# Indoor patrol robot for care homes

**Who needs it**
- Care homes have few staff at night. They want a robot that goes round the corridors alone, finds a person on the floor, notices heat or smoke, and speaks or shows a message.
- We sell it from our care-equipment catalogue. The home's caretaker services it with hand tools.

**Rounds**
- 10 hours on its own 24 V supply at an average of 40 W; at least 0.7 m/s.
- Turns round in a corridor 1.2 m wide. At most 600 mm wide and 800 mm high.
- Level floors, with door sills up to 10 mm.
- At most 30 kg, for two people to lift.
- At most 45 dB(A) at 1 m.

**Watching**
- Colour and thermal pictures from at least 550 mm above the floor.
- The view reaches 80° to each side, 25° up and 10° down while the robot stands still.

**Charging**
- Docks itself and recharges within 10 hours.
- Fits our wall dock: 29.4 V, 3 A, infrared beams, and sprung contacts that need two level strips of 48 × 7 mm, centred 100 and 129 mm above the floor.

**Safety**
- Keeps off stairs. Pushes a person it touches with no more than 60 N.
- Emergency stop to IEC 60947-5-5.
- Staff can wheel a dead robot away.

**Rough handling, without breakage**
- 250 N leaning on the top, the body or above a wheel.
- 100 N sideways on the top; 8 N m twisting it.
- A knock of 1,000 N on the middle of the nose, or 250 N ahead of a wheel.

**Volume and cost**
- 200 a year.
- Works cost of at most €4,000, with tooling spread over the first 400 robots.

**Design reasoning**

**Turning in 1.2 m, over a sill**

The corridor settles the running gear. Steered like a car, with a wheelbase of 380 mm and 40° of lock, the middle of the rear axle runs on a radius of 380/tan 40° = 453 mm. Half of a 500 mm body comes on top, so the circle is over 1.4 m. Two separately driven wheels turn on the spot. I put their axle toward the front, with a castor 380 mm behind it. The tail then sweeps a radius of about 470 mm, a circle of 0.94 m.

A second castor under the nose would steady braking. But on a rigid frame, with that castor 170 mm ahead of the axle, a 10 mm sill lifts the axle by 10 × 405/575 = 7 mm, and the drive wheels hang free. Suspension would cure that at a cost. I stay with three points of support and put the 3.2 kg battery low behind the axle. I estimate the mass centre 91 mm behind the axle and 179 mm up, so the robot tips forward at 9.81 × 91/179 = 5.0 m/s². Braking is held to 3 m/s².

Three points leave the nose without support: 250 N pressed down more than about 80 mm ahead of the axle would tip the robot forward. Two turned acetal glides under the base plate, 105 mm ahead of the axle, catch it after about 6.5°. They end 12 mm above the floor, clear of a 10 mm sill. With 250 N on the bumper's edge, 232 mm ahead, 250 × 0.127 = 32 N m tips the robot over the glides, and its weight holds it with 23 × 9.81 × 0.196 = 44 N m. The glides then carry about 360 N. If one takes it all, 51 mm ahead of the axle beam, it bends a 100 mm width of the 3 mm base plate to 360 × 51/150 = 122 MPa, under the alloy's yield of 160.

With 23 kg, each drive wheel carries about 88 N. To climb 10 mm, a 230 mm wheel needs 88 N × 47 mm = 4.1 N m. Braking needs 23 × 3 × 0.115/2 = 4.0 N m a wheel. Gearmotors would give that, but gears are what people hear at night. I take direct-drive hub motors: 4 N m rated, 10 N m peak, 70 rpm, which is 0.84 m/s.

Each motor sits in a turned aluminium rim on a fixed steel axle, clamped on two flats. If someone leans with 250 N above one wheel, the axle carries 338 N at 78 mm from the clamp. Its section there, 16 mm round with 13 mm across the flats and a 9 mm bore, has a modulus of about 297 mm³: 89 MPa, easy for C45. The phase and sensor leads leave through that bore.

**Eyes above a bed**

Three fixed thermal cameras would cover both sides, but each is a costly module. One colour and one thermal camera on a pan-and-tilt head serve the cost aim better. The tilt axis lies at 601 mm and the lenses at 644 mm.

The head stands on a mast, a folded channel of 2 mm aluminium. A push of 100 N at the very top, 700 mm up, puts 60 N m into its feet, or 493 N in each side wall. Taken as a plain cantilever of 11 mm to the edge of the studs' nuts, a foot 74 mm wide sees 493 × 11/49 = 111 MPa, under the 160 MPa yield of 5052-H32. The same push loads the upper of the two 6805 pan bearings, 24.4 mm apart, with about 910 N, well inside its static rating of some 2,600 N.

Panning needs little: I estimate 0.03 N m to bring about 1 kg to 60°/s in 0.1 s, plus friction and the twist of the leads. A NEMA 17 stepper with a 20:80 belt gives 0.65 N m. A twist of 8 N m goes to hard stops, not to the motor: 320 N on 5 mm pins at a radius of 25 mm, which bends a stop pin to about 183 MPa over its 7 mm lever, under the 235 of mild steel.

A bus servo tilts the head. With the 0.52 kg head even 30 mm out of balance it needs 0.15 N m; it is rated at 1.0 and limited to 1.5 N m. The limit is there for fingers: at the edge of the neck opening, 43 mm from the axis, it allows 35 N. A separate bearing carries the head on the servo's side, so the spline takes only torque. Panning stays within 90° each way, so the leads twist in the hollow spindle and no slip ring is needed.

**A skin for 200 a year**

The body cover is about 680 mm long and 374 mm wide. I put an injection mould for it at €50,000 or more, which over 400 robots is €125 for one piece. So tub, cover, rear panel and shoulder are formed from ABS over raised tools, to a wall of 3 mm, and then trimmed. That asks for leaning walls, generous corners and no undercuts.

Small shells with pegs, wells or ribs are moulded: fenders, head shells, hub caps and neck cover. The neck's two halves are alike and share one tool. Small fittings are sintered in PA12, which needs no tool. The frame is laser-cut sheet, bent at an inside radius of one thickness, with pressed-in studs and nuts: a 3 mm aluminium base plate under a steel axle beam. Bearing parts are turned, with matching seats cut in one chucking where I can.

**Touching people**

The robot runs at 0.84 m/s only while its sensors see 500 mm free ahead of the bumper. It then stops in 0.84²/6 m plus 20 ms of travel, about 135 mm. Nearer to anything it creeps at 0.15 m/s and stops in 7 mm, inside the 10 mm that the nose's safety edge yields after switching.

Behind that edge lies a 12 mm ABS plate, screwed to two aluminium blocks on the frame. For 1,000 N in the middle, over 170 mm between the blocks and 40 mm of depth, the bending stress is 42,500/3,200 = 13 MPa.

A contact edge round the tail, 20 mm thick, would stand out beyond the charging strips and could meet the dock before they do. Instead, each wheel is held to 3 N m when backing or turning on the spot, so the tail pushes with at most 2 × 3/0.115 = 52 N.

The stop button has two contacts. One brakes the wheels and cuts the head drives; the other drops the motor relays 0.4 to 1 s later, when the robot stands. Dropped relays short the motors, which would also hold a dead robot back, so a four-pole switch under the nose opens two phases of each.

**Power, building and service**

A lead-acid pack for a night would weigh some 13 kg and take the robot past 30 kg. The lithium-ion pack holds 25.2 V × 18 Ah = 454 Wh, or 11.3 hours at 40 W. On the dock the computer shuts down, which leaves 2.6 A for the pack: 18/2.6 = 6.9 hours.

Pack, motors, driver, computer, sensors, screen, castor and fan are bought. The fan draws air in at the chest, past the smoke sensor, and out through the floor.

Frame and mast come first, then tub, nose glides, bumper, wheels, castor and the boards on their tray. The pan stage and the head are built on the bench. The cover goes on over the head, and the battery last, from below. Four screws free the cover and four more the battery hatch; two set screws release the head once its leads are unplugged.

**Against the brief**

- Running time: met with a new pack, 11.3 h from nominal capacity; at 88% of that the pack must be changed. Speed: met, 0.84 m/s.
- Recharge: met at 6.9 h of steady current; the taper at the end is to be tested. Dock strips: met, 48 × 7 mm at 100 and 129 mm. Finding the dock: to be tested.
- Turning: met, 0.94 m. Width: met, 522 mm. Height: met, 700 mm, about 715 with the head tilted up. Mass: met, 23 kg.
- Sills: met forwards, if the tyres grip. Missed backwards from standstill, where 3 N m is less than the 4.1 needed. Its map has still to mark the sills, so that it crosses them forwards only and, if halted astride one, waits to go on forwards, or calls staff if the way stays blocked.
- Lens height: met, about 620 mm at full down tilt. View: met, 90° each side, 30° up, 15° down.
- Noise, smoke detection, finding people, messages and stairs: to be tested.
- Push: met for a steady push at the tail, 52 N, and at the neck, 35 N; the first touch of the bare tail and the push at the nose are to be tested. Missed at the flanks in a turn, where 2 × 26 N × 0.23 m = 12 N m gives over 60 N within 200 mm of the axle, and at the glides, which no safety edge guards, against a hand on the floor: 2 × 10/0.115 = 174 N. Both need contact edges.
- Emergency stop: the button is to be bought to the standard, and its cup, drawn black, must turn yellow; its circuit is to be tested. Wheeling away: met by the freewheel switch. Hand tools: met, hex keys free cover, battery and head.
- Nose knock: met in the plate for the middle, 13 MPa against some 40 for ABS; the blocks' seat on the frame and the wing are to be tested. Side push: missed, since the robot tips first. Strength under side push: met in the mast's feet and pan bearings. Under twist: met in the stop pins, but the mast, an open channel, and its feet must be worked out for it before release; the yoke, tilt bearings and head shells are to be tested. Leaning: on the nose the glides catch the robot, and above a wheel the axle holds; the jolt on the base plate as the glides land and the shells are to be tested. On the top it isn't shown: tilt bearings, yoke and, off centre, the servo have to be worked out for 250 N.
- Cost: not costed; a priced parts list with tooling must settle it. Formed covers, printed fittings, one camera pair and the shared neck tool serve it.

Four weak spots, still in the model that follows, must go before release: the bare flanks, the bare glides, the black cup and the tipping. A sideways push on the head tips the robot at about 60 N, before the 100 N is reached. It needs a wider track within the 600 mm, a castor at each tail corner and low ballast within the 30 kg, worked out together for 100 N. At 30 kg a sill then takes 4.1 × 30/23 = 5.3 N m a wheel, within the peak.

The others stay open. There is no friction brake: unpowered, it would creep at an estimated 0.1 m/s on a slope of 1 in 12, so ramps are barred in its map. The head may sink without power, and the fan has no filter: the buyer is still to say if that will do. The tail has no contact edge; if its first touch passes 60 N, it needs a soft face clear of the strips.

design.py (build123d, millimetres) builds the pieces and their assembly, and ends with product, the parts list, where each made piece names the folder of its shop programs. Its other words: bodies: what moves as one, the first standing still; joins: how the copies of a body hold; joints: a tree, each at 0 in the pose drawn; holds_by: the pair that keeps a setting, or hand, or load; couples: gears, screws, belts and cables; rolls: how it runs on the floor; cables: drawn only; order: each copy with the way it comes from, and how far; show: about six seconds of the product at work; along: threaded on before the wire is fixed; yearly: how many are made in a year; spec: the ratings, loads, sizes and flows of such a product; drives: what moves each axis; tools: tool points with their payload. Part 1 of 4:

FILE: design.py
"""Indoor patrol robot for care homes: two hub-motor wheels, a tail castor and a pan-and-tilt camera head.

x points to the robot's right, y forward, z up; the origin lies on the floor under the middle of the axle.
"""

import functools
import math

from build123d import *


# ---------------------------------------------------------------- axes
WHEEL_D, TYRE_W, TRACK = 230, 56, 460
AXLE_Z = WHEEL_D / 2
CASTOR_Y, CASTOR_TRAIL = -380, 25
CASTOR_D, CASTOR_W, CASTOR_TREAD, CASTOR_H = 75, 50, 15, 97
NECK_Y = 10
TILT_Z = 601
PAN_RANGE, TILT_UP, TILT_DOWN = 90, 30, 15
PAN_STOP, TILT_SPARE = 95, 3  # hard stops lie just beyond the working range
# Speed zones. The wheels brake at 3 m/s2, 20 ms after a sensor's signal.
#   patrol  0.84 m/s, only while scanner, sonar and range sensors see 500 free ahead of the bumper: it stops in 135
#   creep   0.15 m/s, nearer to anything, with a sensor out, and backing: it stops in 7, within the safety edge's stroke of 10
#   turn    on the spot at 18 deg/s, which is creep at the tail, and at 60 only in a circle that the scanner has just seen free
# Backing or turning on the spot, each wheel is held to 3 N m and a stall stops both: the bare tail pushes with 52 N at most.

# ---------------------------------------------------------------- skin
# The seam between tub and cover falls toward the nose and holds the light strip.
SEAM_Z, SEAM_SLOPE, STRIP_H = 141, 8, 12
SEAM = Pos(0, 0, SEAM_Z) * Rot(-SEAM_SLOPE, 0, 0)
WALL, SKIN, BOND, PRESS_FIT = 3, 2.5, 0.1, 0.02  # formed wall, moulded or printed wall, glue line, interference
STRIP_AT, COVER_RIM = SEAM * Pos(0, 0, BOND), Plane(SEAM).offset(STRIP_H + 2 * BOND)
DRAFT, RIB_DRAFT, SHUT_OFF = 1.5, 0.6, 4  # an edge along which cavity and core meet leans the most
FLOOR_Z, SHOULDER_TOP = 91, 505
RIM_SLOPE, STOP_SLOPE, SCREEN_SLOPE = 23, 38, 75
SHOULDER_RIM = Pos(0, 0, 314) * Rot(-RIM_SLOPE, 0, 0)  # its lower edge, sunk in the cover's saddle
# A form is its rows (height, half width, back, widest line, front), the fullness of its back and front, and whether it stands on the seam.
TUB = ((225, 186, -461, -130, 236), (130, 180, -456, -130, 211), (106, 178, -455, -130, 204), (97, 176.5, -453.5, -130, 200.5),
       (91.8, 171, -448, -130, 194), (FLOOR_Z, 163, -440, -130, 186)), (3.8, 3), False
COVER = ((2, 188, -466, -130, 213), (14, 187, -464, -130, 211), (30, 183, -454, -140, 208), (48, 177, -435, -160, 205),
         (70, 173, -425, -180, 200), (120, 170, -415, -220, 175), (168, 167, -402, -240, 105), (205, 161, -381, -255, 5),
         (228, 148, -361, -265, -78), (244, 126, -337, -270, -150), (253, 94, -313, -270, -205), (257, 54, -291, -268, -236),
         (258, 18, -276, -267, -257)), (3.8, 3), True
SHOULDER = ((232, 146, -180, -20, 162), (350, 140, -174, -20, 152), (415, 136, -169, -20, 143), (456, 131, -159, -15, 133),
            (478, 119, -151, -10, 123), (493, 102, -139, -5, 112), (502, 83, -122, 0, 99), (SHOULDER_TOP, 68, -102, 5, 86)), (3, 2.4), False
# The head's seam falls toward the face through the tilt axis and steps up into an arch at the back. Its rows have two more numbers, their
# slope and their step. Both shells draw away from the seam; their first rows only run the surface on beyond it.
HEAD_SLOPE, HEAD_STEP, HEAD_STEP_YS = 9, 19, (-55, -81)
HEAD_SEAM, HEAD_RIM = Rot(-HEAD_SLOPE, 0, 0), (0, 75, -84, 0, 76, HEAD_SLOPE, HEAD_STEP)
CAP = ((-20, 75.7, -89, -3, 73.5, HEAD_SLOPE, 0), HEAD_RIM, (32, 74, -77, 6, 80, 7, 14), (62, 71, -66, 12, 83, 3, 0), (82, 65, -53, 16, 77, 1, 0),
       (94, 55, -36, 18, 64, 0, 0), (99, 40, -14, 18, 44, 0, 0)), (4, 5), False
CHIN = ((36, 76.3, -80, 6, 86, HEAD_SLOPE, 0), HEAD_RIM, (-18, 74.2, -85, -4, 71, 6, 9), (-31, 71, -78, -6, 66, 3, 0), (-40, 61, -64, -5, 58, 1, 0),
        (-43, 50, -50, -3, 49, 0, 0)), (4, 5), False
# Right half of the saddle in the cover from which the shoulder rises, seen square to the seam
SADDLE = ((0, -213), (30, -212.5), (56, -212.5), (70, -210.5), (86.5, -198.5), (102, -185), (118, -168), (132, -141), (140.5, -102.5), (143.5, -65),
          (144.5, -28), (142.5, 9), (135, 47), (119.5, 82), (96, 111.5), (66, 131), (33, 141.5), (0, 144))
SEAL_BULB, SEAL_LAP, SEAL_LEG = 4, 4, 1.5  # the edge seal's bulb, 5 when free, is squeezed into the saddle's even gap of 3.4
APRON, APRON_W, APRON_ZS, APRON_CORNER = ((100, -146), (70, -172)), 176, (408, 425), 30  # under the bezel, where the seal runs
# Right half of the arch round the rear panel, as (x, z)
ARCH = ((152, 252), (149, 285), (137, 319), (110, 347), (65, 360), (0, 363))
ARCH_CORNER, PANEL_LAP, PANEL_FRONT = 6, 7, -340
LABEL_W, LABEL_H, LABEL_T, LABEL_Z = 77, 17, 1, 309
STRIP_ROW, STRIP_W, STRIP_END = (0, 187, -464, -130, 211), 12, -60
DIFFUSER_W, LED_GROOVE, LED_FLOOR, LED_W, LED_T = 16, (8, 13), 2.5, 8, 2  # the groove lies between two distances in from the edge
# The bumper's front is one arc, which runs out in a wing ahead of each tyre and carries the safety edge. Its sizes lie in the seam's plane.
BUMPER_APEX, BUMPER_R, BUMPER_W, WING_BACK, BUMPER_CORNER = 213, 720, 508, 143, 15
BUMPER_LUG_Y, BUMPER_BAY_W, BUMPER_BAY_FRONT = 92, 148, 173  # its lugs lie on both sides of the scanner's bracket
EDGE_T, EDGE_L, EDGE_TAPE, EDGE_LEAD_X, EDGE_GROOVE = 20, 518, 0.03, 30, 3
PAD_D, PAD_T, PAD_X, PAD_Y = 25, 4, 103, -410
STOP_AT = Pos(0, -331, 412) * Rot(STOP_SLOPE, 0, 0)  # the stop button's axis, at the surface of the hump
STOP_W, STOP_L, STOP_CORNER, STOP_DEPTH, STOP_HOLE = 61, 74, 16, 30, 22.3  # 22 mm panel hole, IEC 60947-5-1
SCREEN_AT = Pos(0, -161, 465) * Rot(SCREEN_SLOPE, 0, 0)  # middle of the bezel's face
SCREEN_W, SCREEN_H, SCREEN_T, LIT_W, LIT_H = 121, 76, 7, 110, 63  # 5 inch panel
BEZEL_RIM, BEZEL_LIP, BEZEL_CORNER = 5.5, 2, 8
SONAR_D, SONAR_HOLE, SONAR_PITCH = 15.8, 16, 24
REAR_SONAR = Pos(0, -460, 194) * Rot(90, 0, 0)
FRONT_SONAR, SONAR_WINDOW = Pos(0, 204, 165) * Rot(-90, 0, 0), 20  # behind two windows in the nose
# A range sensor in each front corner of the tub looks outward and down over 45 degrees. It sees the floor, and what lies on it, in the tyre's track
# and outside it from 260 ahead of the axle; its top row of zones, which grazes the bumper's wing, is masked. One in the chest covers 200 to 700 high.
RANGE_Y, RANGE_Z, CHEST_RANGE_Z, BEACON_Z = 165, 103, 350, 160
BARREL_D, BARREL_HOLE, BARREL_L, BARREL_BACK = 11.8, 12, 4.5, 10.5  # of the range sensors and the dock's beacon receiver
CONTACT_L, CONTACT_W, CONTACT_T, CONTACT_Y, CONTACT_ZS, CONTACT_PITCH = 48, 7, 10, -448, (100, 129), 30
CONTACT_PLAY, INSULATOR_T = 0.6, 4
RING_T, RING_BARREL, RING_END, WAVE_T = 0.75, 3.3, 9, 0.5  # ring terminal and the wave washer that keeps it tight
SOCKET_X, SOCKET_Z, SOCKET_HOLE = -74, 125, 8.2
SCANNER_Y, SCANNER_Z, SLOT_W, SLOT_H, SLOT_Z, SLOT_BACK = 135, 174, 276, 22, 204, 102
LINER_GAP, LINER_PITCH, LINER_FOOT, LINER_SONAR_HOLE = 1.5, (68, 36), 5, 16.3
LINER_SPAN = 330  # wider than the nose, so that floor, roof and back run out square to the cover's wall
SPEAKER_Y, SPEAKER_Z, SPEAKER_PITCH = 122, 400, 53
GRILLE_W, GRILLE_PITCH, GRILLE = 3, 7, (30, 46, 54, 56, 54, 46, 30)  # lengths of the slots
VENT_Z, VENTS = 322, (72, 84, 84, 72)
FENDER_R, FENDER_LIP_R, FENDER_X, FENDER_NARROW_X, FENDER_CORNER = 148, 122, 235, 200, 8
FENDER_ROOT, FENDER_NOTCH = 125, (100, 150)  # its form starts inside the cover; width and depth of the notch's cut
FENDER_FROM, FENDER_TO = 50, 195  # degrees up from straight ahead
PEG_D, PEG_HOLE, PEG_R, PEG_ANGLES = 2, 2.5, 148.5, (75, 140)
POST_PAD_H, POST_PEG_D, POST_PEG_HOLE, POST_PEG_PITCH, POST_MOUTH = 30, 5, 5.2, (14, 18), 2
COLLAR_R, COLLAR_TOP, COLLAR_PCD, COLLAR_SEAT = 76, 527, 110, 514
NECK_D = 84

# ---------------------------------------------------------------- frame
PLATE_T, SHEET_T = 3, 2
PLATE_Z = FLOOR_Z + WALL
PLATE_TOP = PLATE_Z + PLATE_T
BEAM_TOP = PLATE_TOP + SHEET_T
PLATE_OUTLINE = ((88, -429), (110, -418), (127, -400), (140, -356), (140, -62), (152, -50), (152, 45), (146, 74), (120, 125), (75, 168))  # right half
PLATE_FLANGE_X, PLATE_FLANGE_H, PLATE_FLANGE_YS, PLATE_FLANGE_ROOT = 149, 28, (-370, -75), 10  # the flanges run past the battery's window to the castor
BEAM_L, BEAM_W, BEAM_H = 304, 108, 27
CLAMP_X, CLAMP_L, CLAMP_W, CLAMP_H, CLAMP_PITCH, CLAMP_CAP_T = 132, 40, 50, 22, (22, 34), 6
TAIL_W, TAIL_L, TAIL_PITCH, TAIL_T, CASTOR_HOLE, CASTOR_STEM, CASTOR_FLATS = 56, 112, (90, 36), 5, 32, 25, 19  # M10 stem
MAST_W, MAST_BACK, MAST_FRONT, MAST_TAB_FRONT, MAST_FOOT_X, MAST_LIP_X = 124, -44, 48, 30, 88, 41
MAST_WINDOW, MAST_WINDOW_ZS = (44, 70), (185, 290, 395)
CLIP_D, CLIP_W, CLIP_T, CLIP_LINER, CLIP_REACH, CLIP_END = 15, 12, 0.8, 1.5, 14.5, 20.5  # P-clip round the head's leads
CLIP_SCREW, CLIP_POST_L = (-17, 280), 25
BATTERY_Y, BATTERY, FOAM_T, STRAP_W, STRAP_L, STRAP_PITCH = -265, (200, 140, 68), 3, 70, 250, (230, 40)
FOAM_PRESSED, BATTERY_PLAY, STRAP_LIP = 2, 1, (170, 14)  # each foam is squeezed by a third
BATTERY_Z, PLUG_NOTCH = PLATE_Z + FOAM_PRESSED, (24, 44)  # the notch passes the mated plug, and leaves 22 behind it for the leads' bend
HATCH_Y, HATCH, HATCH_TONGUE, HATCH_CORNER, HATCH_GAP, HATCH_PITCH = -263, (220, 188), (40, 26), 8, 1, (170, 168)
HATCH_AT = Pos(0, HATCH_Y, FLOOR_Z)
DRIVER_Y, DRIVER, DRIVER_PITCH = -102, (150, 90, 31), (138, 60)
FAN_AT, FAN_SIDE, FAN_H, FAN_PITCH, GUARD_T = (108, -135), 60, 25, 50, 1.5
FAN_SLOTS, FAN_SLOT_W, FAN_SLOT_PITCH = (34, 48, 54, 54, 48, 34), 6, 9
SWITCH_AT, SWITCH_HOLE = (-108, -135), 23
FREEWHEEL_AT, FREEWHEEL_HOLE, FREEWHEEL_CORNER, FREEWHEEL_H = (0, SCANNER_Y), (44, 30), 1.6, 30  # a four-pole rocker under the nose
FREEWHEEL_POLES, FREEWHEEL_ROWS = (16.5, 5.5, -5.5, -16.5), (-7, 7)
BUMPER_BLOCK_AT, BUMPER_BLOCK, BUMPER_FOOT_PITCH, BUMPER_PITCH, BUMPER_THREADS, BUMPER_HEAD_HOLE = (85, 117), (15, 50), 36, 18, (11, 14), 12
BUMPER_BLOCK_H = SEAM_Z + BOND - BUMPER_BLOCK_AT[1] * math.tan(math.radians(SEAM_SLOPE)) - PLATE_TOP
BUMPER_SEAT = Pos(0, 0, BUMPER_BLOCK_H) * Rot(-SEAM_SLOPE, 0, 0)  # a block's top, from its foot
GLIDE_AT, GLIDE_D, GLIDE_Z, GLIDE_THREAD = (110, 105), 25, 12, 24  # the nose glides' feet clear a sill of 10
# The drop sensors look down through the tail pads, 78 to each side of the castor's wheels and 410 behind the axle.
DROP_PITCH, DROP_TURN, DROP_HOLE = 26, 45, 12
SCANNER_SPAN, SCANNER_FOOT, SCANNER_W, SCANNER_STUD_PITCH, SCANNER_PITCH = 90, 136, 56, (116, 34), 43
TRAY_Y, TRAY_W, TRAY_L, TRAY_LIP, TRAY_POST_H, TRAY_PITCH = -215, 228, 290, 16, 90, (196, 266)
TRAY_Z = PLATE_TOP + TRAY_POST_H
BOARD_W, BOARD_L, BOARD_T, BOARD_PITCH, BOARD_LIFT = 100, 130, 1.6, (90, 120), 8
BOARD_CORNER, BOARD_HOLE, BOARD_Z = 3, 3.2, TRAY_Z + BOARD_LIFT
POWER_AT, CONTROL_AT, COMPUTER_AT, IMU_AT = (-54, -160), (54, -160), (0, -298), (0, -82)
COMPUTER, COMPUTER_PITCH = (146, 102), (136, 92)  # 3.5 inch single-board computer
SMOKE_Z, SMOKE_PITCH = 325, 24
REAR_POST, FRONT_POST, POST_SIDE = (132, -320), (143, 63), 13  # they pass outside the shoulder as the cover is lifted
TUB_SCREW_HALF = ((84, -392), (126, -205), (88, 70))

# ---------------------------------------------------------------- hub motor; z runs outward from the middle of the tyre
TYRE_SHOULDER, SEAT_D, RIM_FLANGE_D, RIM_HALF, RIM_FLANGE_T = 18, 184, 188, 21, 3
MAGNET_D, MAGNET_BORE, MAGNET_L, POLES = 164, 151, 18, 30
STATOR_D, STATOR_L, TEETH, STATOR_HUB = 150, 14, 27, (-7, 11)
RIM_FLOOR, RIM_PCD, HUB_D, HUB_END = 17, 174, 42, 27
WHEEL_BEARING = (17, 30, 7)  # 6903-2RS C3
WHEEL_SEAT = WHEEL_BEARING[1] - PRESS_FIT  # N7: the outer ring turns under the load
AXLE_SEAT = WHEEL_BEARING[0] - 0.012  # ground to g6: the standing inner rings slide, and a wave washer takes up their end play
PRELOAD_D, PRELOAD_BORE, PRELOAD_T, PRELOAD_H = 24, 17.2, 0.25, 0.9
GUIDE_THREAD, GUIDE_DEPTH = 6, 10  # in the axle's tip, for the bar that runs through the rim's bearing and leads the stator in between the magnets
SIDE_COVER_END, SEAL_D, SEAL_L, SEAL_Z = -37, 28, 7, -35.5
AXLE_D, AXLE_FLATS, AXLE_BORE, AXLE_BORE_DEPTH, AXLE_END, AXLE_STEP, AXLE_COLLAR, STATOR_SEAT = 16, 13, 9, 104, -120, -38, 24, 20
AXLE_FLAT_END, FLAT_RUN_OUT = CLAMP_X + CLAMP_L / 2 - TRACK / 2, 5
KEY_W, KEY_L, KEY_DEPTH, KEY_Z = 6, 14, 3.5, 2  # DIN 6885
LEAD_SLOT, LEAD_SLOT_Z, LEAD_SLOT_FLOOR = (12, 8), -14, -4
SLEEVE_D, SLEEVE_NECK, SLEEVE_STEP, TUB_AXLE_HOLE = 42, 22, -51, 25
HUB_CAP_D, HUB_CAP_TOP, SPOKES, SPOKE_W, SPOKE_RS = 186, 31, 6, 16, (34, 77)
READER_R, READER_PITCH = 29, 14

# ---------------------------------------------------------------- pan stage
DECK_TOP = SHOULDER_TOP - WALL
DECK_Z = DECK_TOP - PLATE_T
DECK_OUTLINE = ((42, -68), (62, -46), (62, 34), (48, 54))  # right half
PAN_BEARING = (25, 37, 7)  # 6805-2RS, in an H7 bore on a k6 seat
HOUSING_D, HOUSING_L, HOUSING_FLANGE_D, HOUSING_FLANGE_T, HOUSING_PCD, HOUSING_BORE = 44, 31, 72, 6, 58, 35  # the spindle's circlip needs 34.2 to open
PAN_SPACER_L, PAN_SPACER_BORE, SHOULDER_HOLE = 16, 33, 78
PAN_LOWER_Z = DECK_TOP - HOUSING_L + 2.5
SPIRAL_RING_BORE, SPIRAL_RING_T = 32.5, 1.44  # a ring without lugs: it clears the spindle by 3.7 and the upper bearing's inner ring by 1.8
PAN_RING_Z = PAN_LOWER_Z + PAN_BEARING[2] + PAN_SPACER_L  # it holds spacer and lower bearing down; the upper bearing slides in on the spindle, which holds it down on this ring
PAN_UPPER_Z = PAN_RING_Z + SPIRAL_RING_T
PAN_SHOULDER_Z = PAN_UPPER_Z + PAN_BEARING[2]
SPINDLE_Z, SPINDLE_TOP, SPINDLE_NECK, SPINDLE_BORE, SPINDLE_BOSS_D, SPIGOT_D = 450, 548, 28, 18, 40, 25
SPINDLE_BOSS_Z, NECK_HUB_Z, NECK_HUB_TOP = 509.5, 521, 552  # the boss holds the stop pin; the head stands on it, on the hub that slips over the spigot
NECK_FLANGE_T, NECK_WAIST_D, NECK_WAIST_L, NECK_PILOT = 6, 36, 12.1, 22  # the neck cover's ribs lie in the hub's waist
LOCK_Z, LOCK_SCREW, LOCK_GROOVE, LOCK_KEY_HOLE = 539.5, (5, 6), (23.5, 5), 5.6  # two set screws lock the hub; their points stand in a groove of the spigot
CLOCK_PIN, CLOCK_AT, CLOCK_HOLES, CLOCK_DEPTH = (3, 10), (0, -16), (2.98, 3.03), 6.4  # the dowel that turns the hub; its holes in spindle and hub
YOKE_PITCH = 22
PIN_D, PIN_HOLE, PIN_L, FLAG_Z, STOP_PIN_R = 5, 4.97, 18, 515, 25
STOP_PIN_ANGLE = PAN_STOP + math.degrees(math.asin(PIN_D / STOP_PIN_R))
GATE_SCREW, GATE_LEAD, LEAD_SLEEVE, LEAD_SLEEVE_HOLE, LEAD_SLIT = (9.5, 27), (-20, 31.7), (4, 2, 10), 3.7, 2
BELT_PITCH, BELT_TEETH, SMALL_TEETH, LARGE_TEETH, BELT_CENTRES, BELT_W = 2, 100, 20, 80, 46, 6  # GT2
MOTOR_Y, MOTOR_PITCH, MOTOR_PILOT, HANGER_L, HANGER_PITCH = NECK_Y - BELT_CENTRES, 31, 22, 50, (64, 36)  # NEMA 17
BELT_SLIDE_IN, BELT_SLIDE_OUT = 4.5, 1.5  # the belt passes over the small pulley's flange from 3.4 in
MOTOR_Z = DECK_Z - HANGER_L - PLATE_T
PULLEY_Z = SPINDLE_Z + 1

# ---------------------------------------------------------------- neck and head; measured from the tilt axis
YOKE_LEFT, YOKE_RIGHT, YOKE_DEPTHS, YOKE_T, YOKE_FOOT = -35, 25, (32, 42), 3, NECK_HUB_TOP - TILT_Z
SERVO_L, SERVO_W, SERVO_OFF, SERVO_EAR_PITCH, SERVO_EAR_T = 40.4, 20, -10.1, (10, 49.5), 2.5  # standard servo case
SERVO_LEAD_X, SERVO_GROMMET, SERVO_NOTCH = -22, (4.4, 1.5), (5, 4.5)  # where its lead leaves, from the ears; width and depth of grommet and notch
SPLINE_TEETH, SPLINE_D, SPLINE_ROOT, SPLINE_PLAY, SERVO_NOSE, SPLINE_END = 25, 5.9, 5.4, 0.02, 11.6, 15.6  # 25T servo spline
DRIVE_BEARING, TILT_HUB_PCD, TILT_HUB_COLLAR = (20, 27, 4), 14, 22  # 6704; it carries the head's right side, so that the spline takes only torque
BLOCK_D, BLOCK_L, BLOCK_FLANGE_D, BLOCK_FLANGE_T, BLOCK_BORE, BLOCK_PITCH, BLOCK_SLOT = 32, 18, 46, 4, 25, (30, 24), (20.6, 12)
TILT_BEARING = (8, 16, 5)  # F688
TILT_SEAT = TILT_BEARING[1] - PRESS_FIT / 2  # K7; the flange and the trunnion's shoulder hold the bearing
NECK_FOOT, NECK_MOUTH, NECK_GAP, NECK_SIDE_HOLE, NECK_SLOT = COLLAR_TOP + 1 - TILT_Z, 76, 0.4, BLOCK_D + 2, (22, 58)
NECK_SCREWS, NECK_RIB_T, NECK_RIB_PITCH, NECK_RIB_ROOT = ((25, LOCK_Z - TILT_Z), (18, 26)), 1.6, 9, 0.7  # the upper wells leave the dome steeply enough for a blunt rim
CARRIER_W, CARRIER_FRONT, CARRIER_BACK, CARRIER_FOOT, CARRIER_TOP = 92, 54, -27, -26, 66
TRUNNION_D, TRUNNION_FLANGE_D, TRUNNION_FLANGE_T, TRUNNION_PITCH = 11, 25, 2.5, 18
HEAD_GAP, HEAD_POST_L, HEAD_POST_PCD = 0.4, 25, 42
EAR_D, EAR_BORE, EAR_HOLE, EAR_FLOOR, EAR_SEAT, EAR_T, LED_DISC_T = 54, 34, 28, 72.8, 74.5, 2, 1.7
EAR_PAD = (57, 75.5)  # diameter, distance from the middle
FACE_Y, FACE_W, FACE_H, FACE_Z, FACE_CORNER, FACE_T = 78, 102, 76, 30, 22, 2
EYE_X, EYE_Z, EYE_D = 22, 43, 16
CAMERA, CAMERA_PITCH, THERMAL, THERMAL_PITCH = (38, 38), (28, 28), (28, 38), (20, 28)  # 38 mm board camera, four M2 on a 28 square
LAMP_Z, LAMP_W, LAMP_H, LAMP_PITCH = 8, 52, 10, 60
MIC_Z, MIC_D, MIC_L, MIC_BOOT, MIC_HOLE = 21, 6, 2.7, (8, 5.8, 25), 7.7  # the capsule passes the carrier's hole and is then held by its boot

# ---------------------------------------------------------------- plugs on the two boards, from each board's middle
POWER_PLUGS = {"battery": (-42, -28), "switch": (-40, -7), "motors": (-14, 56), "control": (25, 57), "right phases": (10, 27.5), "left phases": (10, 0),
               "dock": (-27, -56), "socket": (-11, -56), "computer": (6, -56), "stop": (28, -57)}
CONTROL_PLUGS = {"supply": (-25, 57), "driver": (-3, 57), "stepper": (11, 57), "gate": (23, 57), "smoke": (33, 57),
                 "imu": (-41, 42), "servo": (-41, 28), "headlight": (-41, 17), "left ear": (-41, 7), "right ear": (-41, -3), "computer": (-41, -40),
                 "chest range": (41, 46), "front sonar": (41, 35), "left range": (41, 24), "right range": (41, 13.5), "fan": (41, 3.5), "strip": (41, -7), "edge": (41, -17),
                 "left drop": (-20, -57), "beacon": (12, -57), "rear sonar": (28, -57), "right drop": (41, -40)}
COMPUTER_SOCKETS, SOCKET_TOP = {"supply": -50, "scanner": -30, "cameras": -10, "sound": 10, "can": 30, "screen": 50}, 14
XT60, XT60_PITCH, XT60_PIN, XT60_SOCKET_L = (16, 8.2, 16), 7.2, 3.5, 8  # width, height and length of the mated plug
MEGA_FIT_PITCH, BATTERY_PLUG, TERMINAL_PITCH, TERMINAL_H = 5.7, (-60, 50), 40, 9

# Metric fasteners: pitch, clearance hole, nut across flats, clinch nut (shank, body, height)
PITCH = {2: 0.4, 3: 0.5, 4: 0.7, 5: 0.8, 6: 1, 10: 1.5}
CLEAR = {2: 2.4, 3: 3.4, 4: 4.5, 5: 5.5, 6: 6.6, 10: 10.5}
FLATS = {3: 5.5, 4: 7, 5: 8, 6: 10, 10: 16}
CLINCH = {3: (4.2, 6.3, 1.5), 4: (5.4, 7.9, 2)}
STANDOFF_D = 4.2
CUT, KEEP = Mode.SUBTRACT, Mode.INTERSECT


# ================================================================ patterns
def grid(pitch, at=(0, 0)):
    """The four corners of a rectangle."""
    return [(at[0] + i * pitch[0] / 2, at[1] + j * pitch[1] / 2) for i in (-1, 1) for j in (-1, 1)]


def circle_of(pcd, count, start=0, at=(0, 0)):
    turns = [math.radians(start + 360 * k / count) for k in range(count)]
    return [(at[0] + pcd / 2 * math.cos(t), at[1] + pcd / 2 * math.sin(t)) for t in turns]


def both_sides(points):
    """A right half and its mirror image, in order round the outline."""
    return [*points, *((-x, y) for x, y in reversed(points) if x)]


CLAMP_STUDS = grid(CLAMP_PITCH, (-CLAMP_X, 0)) + grid(CLAMP_PITCH, (CLAMP_X, 0))
TAIL_STUDS = grid(TAIL_PITCH, (0, CASTOR_Y))
MAST_STUDS = grid((152, 46), (0, -7))
DECK_STUDS = grid((100, 50), (0, -7))
STRAP_STUDS = grid(STRAP_PITCH, (0, BATTERY_Y))
DRIVER_STUDS = grid(DRIVER_PITCH, (0, DRIVER_Y))
FAN_STUDS = grid((FAN_PITCH, FAN_PITCH), FAN_AT)
SCANNER_STUDS = grid(SCANNER_STUD_PITCH, (0, SCANNER_Y))
SCANNER_SCREWS = grid((SCANNER_PITCH, SCANNER_PITCH), (0, SCANNER_Y))
LINER_SCREWS = grid(LINER_PITCH, (0, SCANNER_Y))
TRAY_POSTS = grid(TRAY_PITCH, (0, TRAY_Y))
DROPS = both_sides([(PAD_X, PAD_Y)])
DROP_STUDS = both_sides(circle_of(DROP_PITCH, 2, DROP_TURN, DROPS[0]))
HATCH_SCREWS = grid(HATCH_PITCH, (0, HATCH_Y))
BUMPER_BLOCKS = both_sides([BUMPER_BLOCK_AT])
GLIDES = both_sides([GLIDE_AT])
BUMPER_FOOT_HOLES, BUMPER_SEAT_HOLES = circle_of(BUMPER_FOOT_PITCH, 2, 90), circle_of(BUMPER_PITCH, 2, 90)
BUMPER_FOOT_SCREWS = [(x, y + v) for x, y in BUMPER_BLOCKS for _, v in BUMPER_FOOT_HOLES]
BUMPER_SCREWS = [(x, y / math.cos(math.radians(SEAM_SLOPE)) + v) for x, y in BUMPER_BLOCKS for _, v in BUMPER_SEAT_HOLES]
TUB_SCREWS = both_sides(TUB_SCREW_HALF)
POSTS = both_sides([REAR_POST, FRONT_POST])
BOARD_HOLES = grid(BOARD_PITCH)
BOARD_POSTS = [(x + u, y + v) for x, y in (POWER_AT, CONTROL_AT) for u, v in BOARD_HOLES] + grid(COMPUTER_PITCH, COMPUTER_AT)
RIM_SCREWS, HUB_CAP_SCREWS = circle_of(RIM_PCD, 6), circle_of(RIM_PCD, 3, 30)
READER_SCREWS = [(-READER_PITCH / 2, -READER_R), (READER_PITCH / 2, -READER_R)]
HOUSING_SCREWS = circle_of(HOUSING_PCD, 4, 45)
STOP_PINS = both_sides(circle_of(2 * STOP_PIN_R, 1, 90 - STOP_PIN_ANGLE))
COLLAR_SCREWS = circle_of(COLLAR_PCD, 3, 30)
HANGERS = grid(HANGER_PITCH, (0, MOTOR_Y - 2))
MOTOR_SCREWS = grid((MOTOR_PITCH, MOTOR_PITCH))
YOKE_SCREWS = grid((YOKE_PITCH, YOKE_PITCH))
SERVO_SCREWS = grid(SERVO_EAR_PITCH, (0, SERVO_OFF))
TILT_HUB_SCREWS = circle_of(TILT_HUB_PCD, 4)
BLOCK_SCREWS, BLOCK_HOLES = grid(BLOCK_PITCH), grid(BLOCK_PITCH[::-1])
TRUNNION_SCREWS = circle_of(TRUNNION_PITCH, 2)
HEAD_POSTS = circle_of(HEAD_POST_PCD, 4, 45 - HEAD_SLOPE)  # two for the cap, two for the underside
CAMERA_SCREWS = grid(THERMAL_PITCH, (-EYE_X, EYE_Z)) + grid(CAMERA_PITCH, (EYE_X, EYE_Z))
LAMP_SCREWS = both_sides([(LAMP_PITCH / 2, LAMP_Z)])
SONAR_EYES = circle_of(SONAR_PITCH, 2)
CONTACT_SCREWS = circle_of(CONTACT_PITCH, 2)
SMOKE_SCREWS = circle_of(SMOKE_PITCH, 2, at=(0, SMOKE_Z))
XT60_POLES = circle_of(XT60_PITCH, 2)
SPEAKER_SCREWS = grid((SPEAKER_PITCH, SPEAKER_PITCH))

# Outlines of the turned pieces as (radius, z), outside and inside, each with z rising
RIM_OUTSIDE = ((SEAT_D / 2 - 1, -RIM_HALF), (SEAT_D / 2, 1 - RIM_HALF), (SEAT_D / 2, RIM_HALF - RIM_FLANGE_T), (RIM_FLANGE_D / 2, RIM_HALF - RIM_FLANGE_T),
               (RIM_FLANGE_D / 2, RIM_HALF - 0.5), (RIM_FLANGE_D / 2 - 0.5, RIM_HALF), (HUB_D / 2, RIM_HALF), (HUB_D / 2, HUB_END - 1), (HUB_D / 2 - 1, HUB_END))
RIM_INSIDE = ((MAGNET_D / 2 + 0.8, -RIM_HALF), (MAGNET_D / 2, 0.8 - RIM_HALF), (MAGNET_D / 2, MAGNET_L / 2), (MAGNET_D / 2 - 3, MAGNET_L / 2), (MAGNET_D / 2 - 3, RIM_FLOOR),
              (WHEEL_SEAT / 2 + 0.5, RIM_FLOOR), (WHEEL_SEAT / 2, RIM_FLOOR + 0.5), (WHEEL_SEAT / 2, RIM_FLOOR + WHEEL_BEARING[2]),
              (13, RIM_FLOOR + WHEEL_BEARING[2]), (13, HUB_END))
SIDE_COVER_OUTSIDE = ((HUB_D / 2 - 1, SIDE_COVER_END), (HUB_D / 2, SIDE_COVER_END + 1), (HUB_D / 2, -RIM_HALF - RIM_FLANGE_T), (RIM_FLANGE_D / 2 - 0.5, -RIM_HALF - RIM_FLANGE_T),
                      (RIM_FLANGE_D / 2, 0.5 - RIM_HALF - RIM_FLANGE_T), (RIM_FLANGE_D / 2, -RIM_HALF), (MAGNET_D / 2 - 0.03, -RIM_HALF),
                      (MAGNET_D / 2 - 0.03, 2.5 - RIM_HALF), (MAGNET_D / 2 - 0.53, 3 - RIM_HALF))
SIDE_COVER_INSIDE = ((11, SIDE_COVER_END), (11, SEAL_Z), (SEAL_D / 2, SEAL_Z), (SEAL_D / 2, -RIM_HALF - WHEEL_BEARING[2] - 0.3), (SEAL_D / 2 + 0.3, -RIM_HALF - WHEEL_BEARING[2]),
                     (WHEEL_SEAT / 2, -RIM_HALF - WHEEL_BEARING[2]), (WHEEL_SEAT / 2, -RIM_HALF - 0.5),
                     (WHEEL_SEAT / 2 + 0.5, -RIM_HALF), (MAGNET_D / 2 - 3, -RIM_HALF), (MAGNET_D / 2 - 3, 3 - RIM_HALF))
PRELOAD_Z = RIM_FLOOR - PRELOAD_H
AXLE_OUTSIDE = ((AXLE_D / 2 - 0.8, AXLE_END), (AXLE_D / 2, AXLE_END + 0.8), (AXLE_D / 2, AXLE_STEP), (AXLE_SEAT / 2, AXLE_STEP + 1), (AXLE_SEAT / 2, -RIM_HALF),
                (10.5, -RIM_HALF), (10.5, 2 - RIM_HALF), (AXLE_COLLAR / 2, 3.5 - RIM_HALF), (AXLE_COLLAR / 2, STATOR_HUB[0]), (STATOR_SEAT / 2 - 0.015, STATOR_HUB[0]), (STATOR_SEAT / 2 - 0.015, PRELOAD_Z - 0.3),
                (STATOR_SEAT / 2 - 0.315, PRELOAD_Z), (AXLE_SEAT / 2, PRELOAD_Z), (AXLE_SEAT / 2, RIM_FLOOR + WHEEL_BEARING[2]),
                (AXLE_SEAT / 2 - 0.8, RIM_FLOOR + WHEEL_BEARING[2] + 0.8))
AXLE_GROOVE = (19, STATOR_HUB[1], 1.3)  # DIN 471 20 x 1.2: diameter, start, width
SLEEVE_OUTSIDE = ((SLEEVE_NECK / 2 - 0.8, AXLE_FLAT_END), (SLEEVE_NECK / 2, AXLE_FLAT_END + 0.8), (SLEEVE_NECK / 2, SLEEVE_STEP), (SLEEVE_D / 2 - 1, SLEEVE_STEP),
                  (SLEEVE_D / 2, SLEEVE_STEP + 1), (SLEEVE_D / 2, AXLE_STEP - 1), (SLEEVE_D / 2 - 1, AXLE_STEP))
SLEEVE_INSIDE = ((AXLE_D / 2 - 0.03, AXLE_FLAT_END), (AXLE_D / 2 - 0.03, AXLE_STEP - 0.8), (AXLE_D / 2 + 0.77, AXLE_STEP))
HOUSING_OUTSIDE = ((HOUSING_D / 2 - 0.8, -HOUSING_L), (HOUSING_D / 2, 0.8 - HOUSING_L), (HOUSING_D / 2, 0), (HOUSING_FLANGE_D / 2, 0),
                   (HOUSING_FLANGE_D / 2, HOUSING_FLANGE_T - 0.5), (HOUSING_FLANGE_D / 2 - 0.5, HOUSING_FLANGE_T))
HOUSING_INSIDE = ((HOUSING_BORE / 2, -HOUSING_L), (HOUSING_BORE / 2, PAN_LOWER_Z - DECK_TOP), (PAN_BEARING[1] / 2, PAN_LOWER_Z - DECK_TOP),
                  (PAN_BEARING[1] / 2, HOUSING_FLANGE_T - 0.5), (PAN_BEARING[1] / 2 + 0.5, HOUSING_FLANGE_T))
HOUSING_GROOVE = (39, PAN_RING_Z - DECK_TOP, 1.6)  # DIN 472, bore 37
PAN_SPACER_OUTSIDE = ((PAN_BEARING[1] / 2 - 0.35, 0), (PAN_BEARING[1] / 2 - 0.05, 0.3), (PAN_BEARING[1] / 2 - 0.05, PAN_SPACER_L - 0.3), (PAN_BEARING[1] / 2 - 0.35, PAN_SPACER_L))
PAN_SPACER_INSIDE = ((PAN_SPACER_BORE / 2, 0), (PAN_SPACER_BORE / 2, PAN_SPACER_L))
SPINDLE_L, SPIGOT_Z, NECK_HUB_L = SPINDLE_TOP - SPINDLE_Z, NECK_HUB_Z - SPINDLE_Z, NECK_HUB_TOP - NECK_HUB_Z
SPINDLE_OUTSIDE = ((PAN_BEARING[0] / 2 - 0.8, 0), (PAN_BEARING[0] / 2, 0.8), (PAN_BEARING[0] / 2, PAN_SHOULDER_Z - SPINDLE_Z), (SPINDLE_NECK / 2, PAN_SHOULDER_Z - SPINDLE_Z),
                   (SPINDLE_NECK / 2, SPINDLE_BOSS_Z - SPINDLE_Z), (SPINDLE_BOSS_D / 2, SPINDLE_BOSS_Z - SPINDLE_Z), (SPINDLE_BOSS_D / 2, SPIGOT_Z),
                   (SPIGOT_D / 2 - 0.02, SPIGOT_Z), (SPIGOT_D / 2 - 0.02, SPINDLE_L - 1), (SPIGOT_D / 2 - 1.02, SPINDLE_L))
SPINDLE_INSIDE = ((SPINDLE_BORE / 2, 0), (SPINDLE_BORE / 2, SPINDLE_L))
SPINDLE_GROOVE = (23.9, PAN_LOWER_Z - SPINDLE_Z - 1.3, 1.3)  # DIN 471 25 x 1.2
SPIGOT_GROOVE = (LOCK_GROOVE[0], LOCK_Z - SPINDLE_Z - LOCK_GROOVE[1] / 2, LOCK_GROOVE[1])
NECK_HUB_OUTSIDE = ((SPINDLE_BOSS_D / 2 - 0.5, 0), (SPINDLE_BOSS_D / 2, 0.5), (SPINDLE_BOSS_D / 2, NECK_HUB_L),
                    (NECK_PILOT / 2, NECK_HUB_L), (NECK_PILOT / 2, NECK_HUB_L + 1.5), (NECK_PILOT / 2 - 0.5, NECK_HUB_L + SHEET_T))
NECK_HUB_INSIDE = ((SPIGOT_D / 2 + 0.8, 0), (SPIGOT_D / 2, 0.8), (SPIGOT_D / 2, SPINDLE_L - SPIGOT_Z + 1), (SPINDLE_BORE / 2 + 0.25, SPINDLE_L - SPIGOT_Z + 1), (SPINDLE_BORE / 2 + 0.25, NECK_HUB_L + SHEET_T))
NECK_WAIST = (NECK_WAIST_D, NECK_HUB_L - NECK_FLANGE_T - NECK_WAIST_L, NECK_WAIST_L)
BLOCK_SEAT, BLOCK_SEAT_Z = DRIVE_BEARING[1] - PRESS_FIT / 2, BLOCK_L - DRIVE_BEARING[2]  # K7
BLOCK_OUTSIDE = ((BLOCK_FLANGE_D / 2, 0), (BLOCK_FLANGE_D / 2, BLOCK_FLANGE_T), (BLOCK_D / 2, BLOCK_FLANGE_T), (BLOCK_D / 2, BLOCK_L - 0.5), (BLOCK_D / 2 - 0.5, BLOCK_L))
BLOCK_INSIDE = ((BLOCK_BORE / 2, 0), (BLOCK_BORE / 2, BLOCK_SEAT_Z), (BLOCK_SEAT / 2, BLOCK_SEAT_Z), (BLOCK_SEAT / 2, BLOCK_L - 0.3), (BLOCK_SEAT / 2 + 0.3, BLOCK_L))
TILT_HUB_Z, TILT_HUB_END = SERVO_NOSE + 0.6, CARRIER_W / 2 - SHEET_T - YOKE_RIGHT
TILT_HUB_OUTSIDE = ((DRIVE_BEARING[0] / 2 - 0.5, TILT_HUB_Z), (DRIVE_BEARING[0] / 2, TILT_HUB_Z + 0.5), (DRIVE_BEARING[0] / 2, BLOCK_L), (TILT_HUB_COLLAR / 2, BLOCK_L), (TILT_HUB_COLLAR / 2, TILT_HUB_END))
TRUNNION_REACH = CARRIER_W / 2 + YOKE_LEFT - 1
TRUNNION_OUTSIDE = ((TRUNNION_FLANGE_D / 2, -TRUNNION_FLANGE_T), (TRUNNION_FLANGE_D / 2, 0), (TRUNNION_D / 2, 0), (TRUNNION_D / 2, TRUNNION_REACH - 1), (TRUNNION_D / 2 - 0.5, TRUNNION_REACH - 0.5),
                    (TRUNNION_D / 2 - 0.5, TRUNNION_REACH), (TILT_BEARING[0] / 2, TRUNNION_REACH), (TILT_BEARING[0] / 2, TRUNNION_REACH + TILT_BEARING[2] + 0.5),
                    (TILT_BEARING[0] / 2 - 0.5, TRUNNION_REACH + TILT_BEARING[2] + 1))


# ================================================================ features
def block(xs, ys, zs, mode=Mode.ADD):
    """A box between two limits on each axis."""
    with Locations(tuple(sum(pair) / 2 for pair in (xs, ys, zs))):
        Box(*(abs(b - a) for a, b in (xs, ys, zs)), mode=mode)


def rounds(d, zs, points=((0, 0),), on=Plane.XY, mode=Mode.ADD):
    """Cylinders at points of a plane, between two heights above it."""
    with Locations(*(on.location * Pos(x, y, sum(zs) / 2) for x, y in points)):
        Cylinder(d / 2, abs(zs[1] - zs[0]), mode=mode)


def holes(d, zs, points=((0, 0),), on=Plane.XY):
    rounds(d, zs, points, on, CUT)


def cones(d, zs, points=((0, 0),), on=Plane.XY, mode=Mode.ADD):
    """Bosses or wells that widen with a rib's draft."""
    with Locations(*(on.location * Pos(x, y, sum(zs) / 2) for x, y in points)):
        Cone(d / 2, d / 2 + drafted(zs[1] - zs[0], RIB_DRAFT), zs[1] - zs[0], mode=mode)


def drafted(depth, angle=DRAFT):
    return depth * math.tan(math.radians(angle))


def tapped(d, mouth, depth, points, on=Plane.XY):
    """Blind threads of a depth (negative: down from the mouth), drilled three pitches deeper."""
    holes(d, (mouth, mouth + depth), points, on)
    holes(d - PITCH[d], (mouth, mouth + depth + math.copysign(3 * PITCH[d], depth)), points, on)


def rounded(width, height, corner, on=Plane.XY, at=(0, 0)):
    with BuildSketch(on) as shape:
        with Locations(at):
            if not corner:
                Rectangle(width, height)
            elif 2 * corner < height:
                RectangleRounded(width, height, corner)
            else:
                SlotOverall(width, height)
    return shape.sketch


def polygon(points, on=Plane.XY, corner=0):
    with BuildSketch(on) as shape:
        Polygon(*points, align=None)
        if corner:
            fillet(shape.vertices(), corner)
    return shape.sketch


def slots(lengths, width, pitch, on, at):
    """A grille of parallel slots."""
    with BuildSketch(on) as shape:
        for k, length in enumerate(lengths):
            with Locations((at[0], at[1] + pitch * (k - (len(lengths) - 1) / 2))):
                SlotOverall(length, width)
    return shape.sketch


def turned(outside, inside=None):
    """Half the section of a turned piece."""
    return polygon([*outside, *reversed(inside or ((0, outside[0][1]), (0, outside[-1][1])))], Plane.XZ)


def groove(sizes, from_d):
    d, start, width = sizes
    revolve(polygon([(d / 2, start), (from_d / 2, start), (from_d / 2, start + width), (d / 2, start + width)], Plane.XZ), Axis.Z, mode=CUT)


def folded(points, t, on=Plane.XZ):
    """The section of a sheet whose middle runs through the points, bent at an inside radius of one thickness."""
    with BuildSketch(on) as shape:
        with BuildLine():
            FilletPolyline(*points, radius=1.5 * t)
        trace(line_width=t)
    return shape.sketch


def channel(width, height, t=SHEET_T):
    return folded([(t / 2 - width / 2, height), (t / 2 - width / 2, t / 2), (width / 2 - t / 2, t / 2), (width / 2 - t / 2, height)], t)


def hat(length, span, height, t=SHEET_T):
    """A bridge with two feet; span and height are its outside sizes."""
    return folded(both_sides([(length / 2, t / 2), (span / 2 - t / 2, t / 2), (span / 2 - t / 2, height - t / 2)]), t)


def eased(rows, count):
    """Rows at even steps, on curves that pass through the given ones and never overshoot them."""
    steps = [math.hypot(b[0] - a[0], max(abs(b[1] - a[1]), abs(b[2] - a[2]))) ** 0.7 for a, b in zip(rows, rows[1:])]
    rates = [[(v - u) / h for u, v in zip(a, b)] for a, b, h in zip(rows, rows[1:], steps)]
    slopes = [rates[0], *([2 * p * q / (p + q) if p * q > 0 else 0 for p, q in zip(a, b)] for a, b in zip(rates, rates[1:])), rates[-1]]
    out = []
    for i in range(count):
        s, k = i * sum(steps) / (count - 1), 0
        while k < len(steps) - 1 and s > steps[k]:
            s, k = s - steps[k], k + 1
        t, h = s / steps[k], steps[k]
        out.append([(1 + 2 * t) * (1 - t) ** 2 * a + t * (1 - t) ** 2 * h * p + t * t * (3 - 2 * t) * b + t * t * (t - 1) * h * q
                    for a, b, p, q in zip(rows[k], rows[k + 1], slopes[k], slopes[k + 1])])
    return out


def outline(row, fullness, count=48):
    """Points round one row, clockwise from its front; a fullness of 2 is an ellipse, 4 a full oval."""
    z, half, back, widest, front, slope, step = (*row, 0, 0)[:7]
    points = []
    for k in range(count):
        across, ahead = math.sin(2 * math.pi * k / count), math.cos(2 * math.pi * k / count)
        n = fullness[ahead > 0]
        r = (abs(across) ** n + abs(ahead) ** n) ** (-1 / n)
        y = widest + (front - widest if ahead > 0 else widest - back) * r * ahead
        t = min(1, max(0, (y - HEAD_STEP_YS[0]) / (HEAD_STEP_YS[1] - HEAD_STEP_YS[0])))
        points.append(Vector(half * r * across, y, z - drafted(y, slope) + step * t * t * (3 - 2 * t)))
    return points


def closed_curve(points):
    return Wire([Edge.make_spline(points, periodic=True, parameters=list(range(len(points) + 1)))])


@functools.cache
def skin(form, depth=0.0):
    """The solid that a form's rows enclose, or what is left of it at a depth under its surface."""
    rows, fullness, on_seam = form
    net = [outline(row, fullness) for row in eased(rows, 24)]
    up = Vector(0, 0, math.copysign(1, rows[-1][0] - rows[0][0]))
    sections = []
    for i, ring in enumerate(net):
        points = []
        for k, p in enumerate(ring):
            if i == len(net) - 1:
                inward = -up
            else:
                rise = (net[i + 1][k] - p).normalized() + (p - net[i - 1][k]).normalized() if i else up.rotate(Axis.X, -HEAD_SLOPE * (HEAD_RIM in rows))
                inward = ((ring[(k + 1) % len(ring)] - ring[k - 1]).cross(rise) * up.Z).normalized()
            points.append(p + inward * depth)
        sections.append(closed_curve(points))
    return Solid.make_loft([SEAM * s for s in sections] if on_seam else sections)

def spot(form, depth, start, way):
    """The tangent plane where a ray from inside leaves a form; its z points outward."""
    point, normal = skin(form, depth).find_intersection_points(Axis(start, way))[-1]
    return Plane(point, z_dir=normal if normal.dot(Vector(way)) > 0 else -normal)


def rear(y):
    """A plane across the robot that looks back; its points are (x, z)."""
    return Plane.XZ.offset(-y)


def side(x):
    """A plane along the robot that looks to the right; its points are (y, z)."""
    return Plane.YZ.offset(x)


SOCKET_AT = spot(TUB, 0, (SOCKET_X, -300, SOCKET_Z), (0, -1, 0))
LABEL_AT = spot(COVER, WALL + BOND, (0, -300, LABEL_Z), (0, -1, 0))
PEGS = [at for angle in PEG_ANGLES for at in circle_of(2 * PEG_R, 1, angle, (0, AXLE_Z))]


def level(plane):
    """The same plane with its x level."""
    return Plane(plane.origin, Vector(0, 0, 1).cross(plane.z_dir), plane.z_dir)


CORNER_RANGES = [level(spot(TUB, 0, (0, RANGE_Y, RANGE_Z), (way, 0, 0))) for way in (-1, 1)]
CHEST_RANGE = level(spot(SHOULDER, 0, (0, 0, CHEST_RANGE_Z), (0, 1, 0)))
BEACON = level(spot(TUB, 0, (0, -300, BEACON_Z), (0, -1, 0)))


def pad_foot(y):
    """The height at which a cover post's pad begins."""
    return SEAM_Z - y * math.tan(math.radians(SEAM_SLOPE)) + STRIP_H + 6


def post_pegs(y):
    return grid(POST_PEG_PITCH, (y, pad_foot(y) + POST_PAD_H / 2))[::3]


POST_PEGS = post_pegs(REAR_POST[1]) + post_pegs(FRONT_POST[1])


# ================================================================ shells and trim
def saddle():
    with BuildSketch(Plane(SEAM)) as shape:
        with BuildLine():
            Spline(*both_sides(SADDLE), periodic=True)
        make_face()
    return shape.sketch


def arch():
    """The rear panel's outline, as seen from behind."""
    with BuildSketch(rear(0)) as shape:
        with BuildLine():
            bow = Spline(*both_sides(ARCH))
            Line(bow @ 1, bow @ 0)
        make_face()
        fillet(shape.vertices(), ARCH_CORNER)
    return shape.sketch


def stop_window(grown=0):
    return rounded(STOP_W + 2 * grown, STOP_L + 2 * grown, STOP_CORNER + grown, Plane(STOP_AT))


def screen_window():
    return rounded(SCREEN_W + 6, SCREEN_H + 2, 5.5, Plane(SCREEN_AT))


def scanner_slot(grown=0, width=SLOT_W):
    return rounded(width + 2 * grown, SLOT_H + 2 * grown, SLOT_H, rear(SLOT_BACK - grown), (0, SLOT_Z))


def contact_slots(y):
    return slots([CONTACT_L + CONTACT_PLAY] * 2, CONTACT_W + CONTACT_PLAY, CONTACT_ZS[1] - CONTACT_ZS[0], rear(y), (0, sum(CONTACT_ZS) / 2))


def fan_grille():
    return slots(FAN_SLOTS, FAN_SLOT_W, FAN_SLOT_PITCH, Plane.XY.offset(FLOOR_Z), FAN_AT)


def hatch_outline(grown=0):
    """Its tongue covers the notch for the battery's plug."""
    with BuildSketch() as shape:
        Rectangle(*HATCH)
        with Locations((BATTERY_PLUG[0], HATCH[1] / 2)):
            Rectangle(HATCH_TONGUE[0], 2 * HATCH_TONGUE[1])
        fillet(shape.vertices(), HATCH_CORNER)
        if grown:
            offset(amount=grown)
    return shape.sketch


def freewheel_window(grown=0, z=FLOOR_Z):
    return rounded(*(size + 2 * grown for size in FREEWHEEL_HOLE), FREEWHEEL_CORNER + grown, Plane.XY.offset(z), FREEWHEEL_AT)


def chest_grilles():
    return [slots(lengths, GRILLE_W, GRILLE_PITCH, rear(SPEAKER_Y), (0, z)) for lengths, z in ((GRILLE, SPEAKER_Z), (VENTS, VENT_Z))]


def make_tub():
    floor = (FLOOR_Z - 1, PLATE_Z + 1)
    with BuildPart() as tub:
        add(skin(TUB))
        add(skin(TUB, WALL), mode=CUT)
        split(bisect_by=Plane(SEAM), keep=Keep.BOTTOM)
        holes(CLEAR[4], floor, TUB_SCREWS + POSTS)
        holes(CASTOR_HOLE, floor, [(0, CASTOR_Y)])
        holes(SWITCH_HOLE, floor, [SWITCH_AT])
        holes(DROP_HOLE, floor, DROPS)
        extrude(fan_grille(), WALL + 1, both=True, mode=CUT)  # air outlet
        extrude(HATCH_AT * hatch_outline(HATCH_GAP), WALL + 1, both=True, mode=CUT)
        extrude(freewheel_window(), WALL + 1, both=True, mode=CUT)
        holes(BUMPER_HEAD_HOLE, floor, BUMPER_FOOT_SCREWS)
        holes(GLIDE_D + 1, floor, GLIDES)
        for window in (*CORNER_RANGES, BEACON):
            holes(BARREL_HOLE, (-WALL - 2, 2), on=window)
        holes(TUB_AXLE_HOLE, (-TRACK / 2, TRACK / 2), [(0, AXLE_Z)], side(0))
        holes(SONAR_HOLE, (-10, 5), SONAR_EYES, Plane(REAR_SONAR))
        extrude(contact_slots(CONTACT_Y + 2), 20, mode=CUT)
        holes(SOCKET_HOLE, (-6, 2), on=SOCKET_AT)  # M8 charging socket
    return tub.part


def make_body_cover():
    """With four screws out, it lifts off over the head and lays the boards open; the stop button's coiled cord follows it and is unplugged then."""
    with BuildPart() as cover:
        add(skin(COVER))
        add(skin(COVER, WALL), mode=CUT)
        split(bisect_by=COVER_RIM)
        extrude(saddle(), SHOULDER_TOP, dir=Plane(SEAM).z_dir, mode=CUT)
        extrude(Pos(0, -280) * arch(), 200, dir=(0, -1, 0), mode=CUT)
        extrude(stop_window(), STOP_DEPTH, both=True, mode=CUT)
        extrude(scanner_slot(), -120, mode=CUT)
        holes(SONAR_WINDOW, (-4, 12), SONAR_EYES, Plane(FRONT_SONAR))
        holes(PEG_HOLE, (-FENDER_X, FENDER_X), PEGS, side(0))
        holes(POST_PEG_HOLE, (-FENDER_X, FENDER_X), POST_PEGS, side(0))
    return cover.part


def make_rear_panel():
    """It lies behind the arch, bonded along its lap."""
    with BuildPart() as panel:
        add(skin(COVER, WALL + BOND))
        add(skin(COVER, 2 * WALL + BOND), mode=CUT)
        block((-TRACK, TRACK), (-2 * TRACK, PANEL_FRONT), (ARCH[0][1] - PANEL_LAP, ARCH[-1][1] + PANEL_LAP), KEEP)
    return panel.part


def make_shoulder_shell():
    """Its crown is faced to the wall's thickness, since it sets the collar's height under the turning neck."""
    top = (DECK_Z, SHOULDER_TOP + 1)
    with BuildPart() as shell:
        add(skin(SHOULDER))
        add(skin(SHOULDER, WALL), mode=CUT)
        split(bisect_by=Plane(SHOULDER_RIM))
        holes(SHOULDER_HOLE, top, [(0, NECK_Y)])
        holes(CLEAR[4], top, [(x, NECK_Y + y) for x, y in COLLAR_SCREWS])
        extrude(screen_window(), -60, mode=CUT)
        for grille in chest_grilles():
            extrude(grille, -50, mode=CUT)  # loudspeaker, and the air inlet ahead of the smoke sensor
        holes(BARREL_HOLE, (-WALL - 2, 2), on=CHEST_RANGE)
    return shell.part


def seam_face(inset):
    z, half, back, widest, front = STRIP_ROW
    return Face(closed_curve(outline((z, half - inset, back + inset, widest, front - inset), COVER[1])))


def seam_band(outside, inside, end, keep):
    """Part of a band that follows the seam, between two distances in from the cover's edge."""
    with BuildSketch() as band:
        add(seam_face(outside))
        add(seam_face(inside), mode=CUT)
        split(bisect_by=rear(end), keep=keep)
    return band.sketch


def diffuser_band():
    with BuildPart() as band:
        extrude(seam_band(0, DIFFUSER_W, STRIP_END - 0.5, Keep.TOP), STRIP_H, dir=(0, 0, 1))
    return band.part


def make_light_diffuser():
    """The LED strip sticks on the groove's inner wall and shines outward."""
    with BuildPart() as diffuser:
        add(diffuser_band())
        extrude(Pos(0, 0, LED_FLOOR) * seam_band(*LED_GROOVE, STRIP_END, Keep.TOP), STRIP_H, dir=(0, 0, 1), mode=CUT)
    return diffuser.part


def bumper_front(x):
    return BUMPER_APEX - BUMPER_R + math.sqrt(BUMPER_R**2 - x**2)


def bumper_outline():
    with BuildSketch() as plate:
        with Locations((0, BUMPER_APEX - BUMPER_R)):
            Circle(BUMPER_R)
        with Locations((0, WING_BACK)):
            Rectangle(BUMPER_W, BUMPER_R, align=(Align.CENTER, Align.MIN), mode=KEEP)
        add(seam_face(-1))
        add(seam_face(STRIP_W).split(rear(BUMPER_LUG_Y)), mode=CUT)
        Rectangle(BUMPER_BAY_W, 2 * BUMPER_BAY_FRONT, mode=CUT)
        split(bisect_by=rear(STRIP_END + 0.5), keep=Keep.BOTTOM)
        for y in (BUMPER_LUG_Y, WING_BACK, BUMPER_BAY_FRONT):
            fillet(plate.vertices().filter_by_position(Axis.Y, y - BOND, y + BOND), BUMPER_CORNER)
    return plate.sketch


def make_bumper_strip():
    """A rigid plate that fills the seam ahead of the diffuser. It backs the whole safety edge and leads a knock through two blocks into the frame."""
    with BuildPart() as bumper:
        extrude(bumper_outline(), STRIP_H, dir=(0, 0, 1))
        holes(CLEAR[5], (0, STRIP_H), BUMPER_SCREWS)
        block((EDGE_LEAD_X - EDGE_GROOVE / 2, EDGE_LEAD_X + EDGE_GROOVE / 2), (BUMPER_BAY_FRONT, BUMPER_APEX), (STRIP_H - EDGE_GROOVE, STRIP_H), CUT)  # the edge's lead passes under the cover's rim
    return bumper.part


def make_label():
    with BuildPart() as label:
        extrude(rounded(LABEL_W, LABEL_H, 5), LABEL_T)
    return label.part


def make_tail_pad():
    with BuildPart() as pad:
        rounds(PAD_D, (0, PAD_T))
        holes(DROP_HOLE, (0, PAD_T))
    return pad.part


def make_stop_cup():
    with BuildPart() as cup:
        extrude(stop_window(SKIN), -STOP_DEPTH - SKIN)
        extrude(stop_window(8), -18)  # lap for the bond
        add(skin(COVER, WALL + BOND), mode=KEEP)
        extrude(stop_window(), -STOP_DEPTH, mode=CUT)
        holes(STOP_HOLE, (-STOP_DEPTH - 2 * SKIN, 0), on=Plane(STOP_AT))
    return cup.part
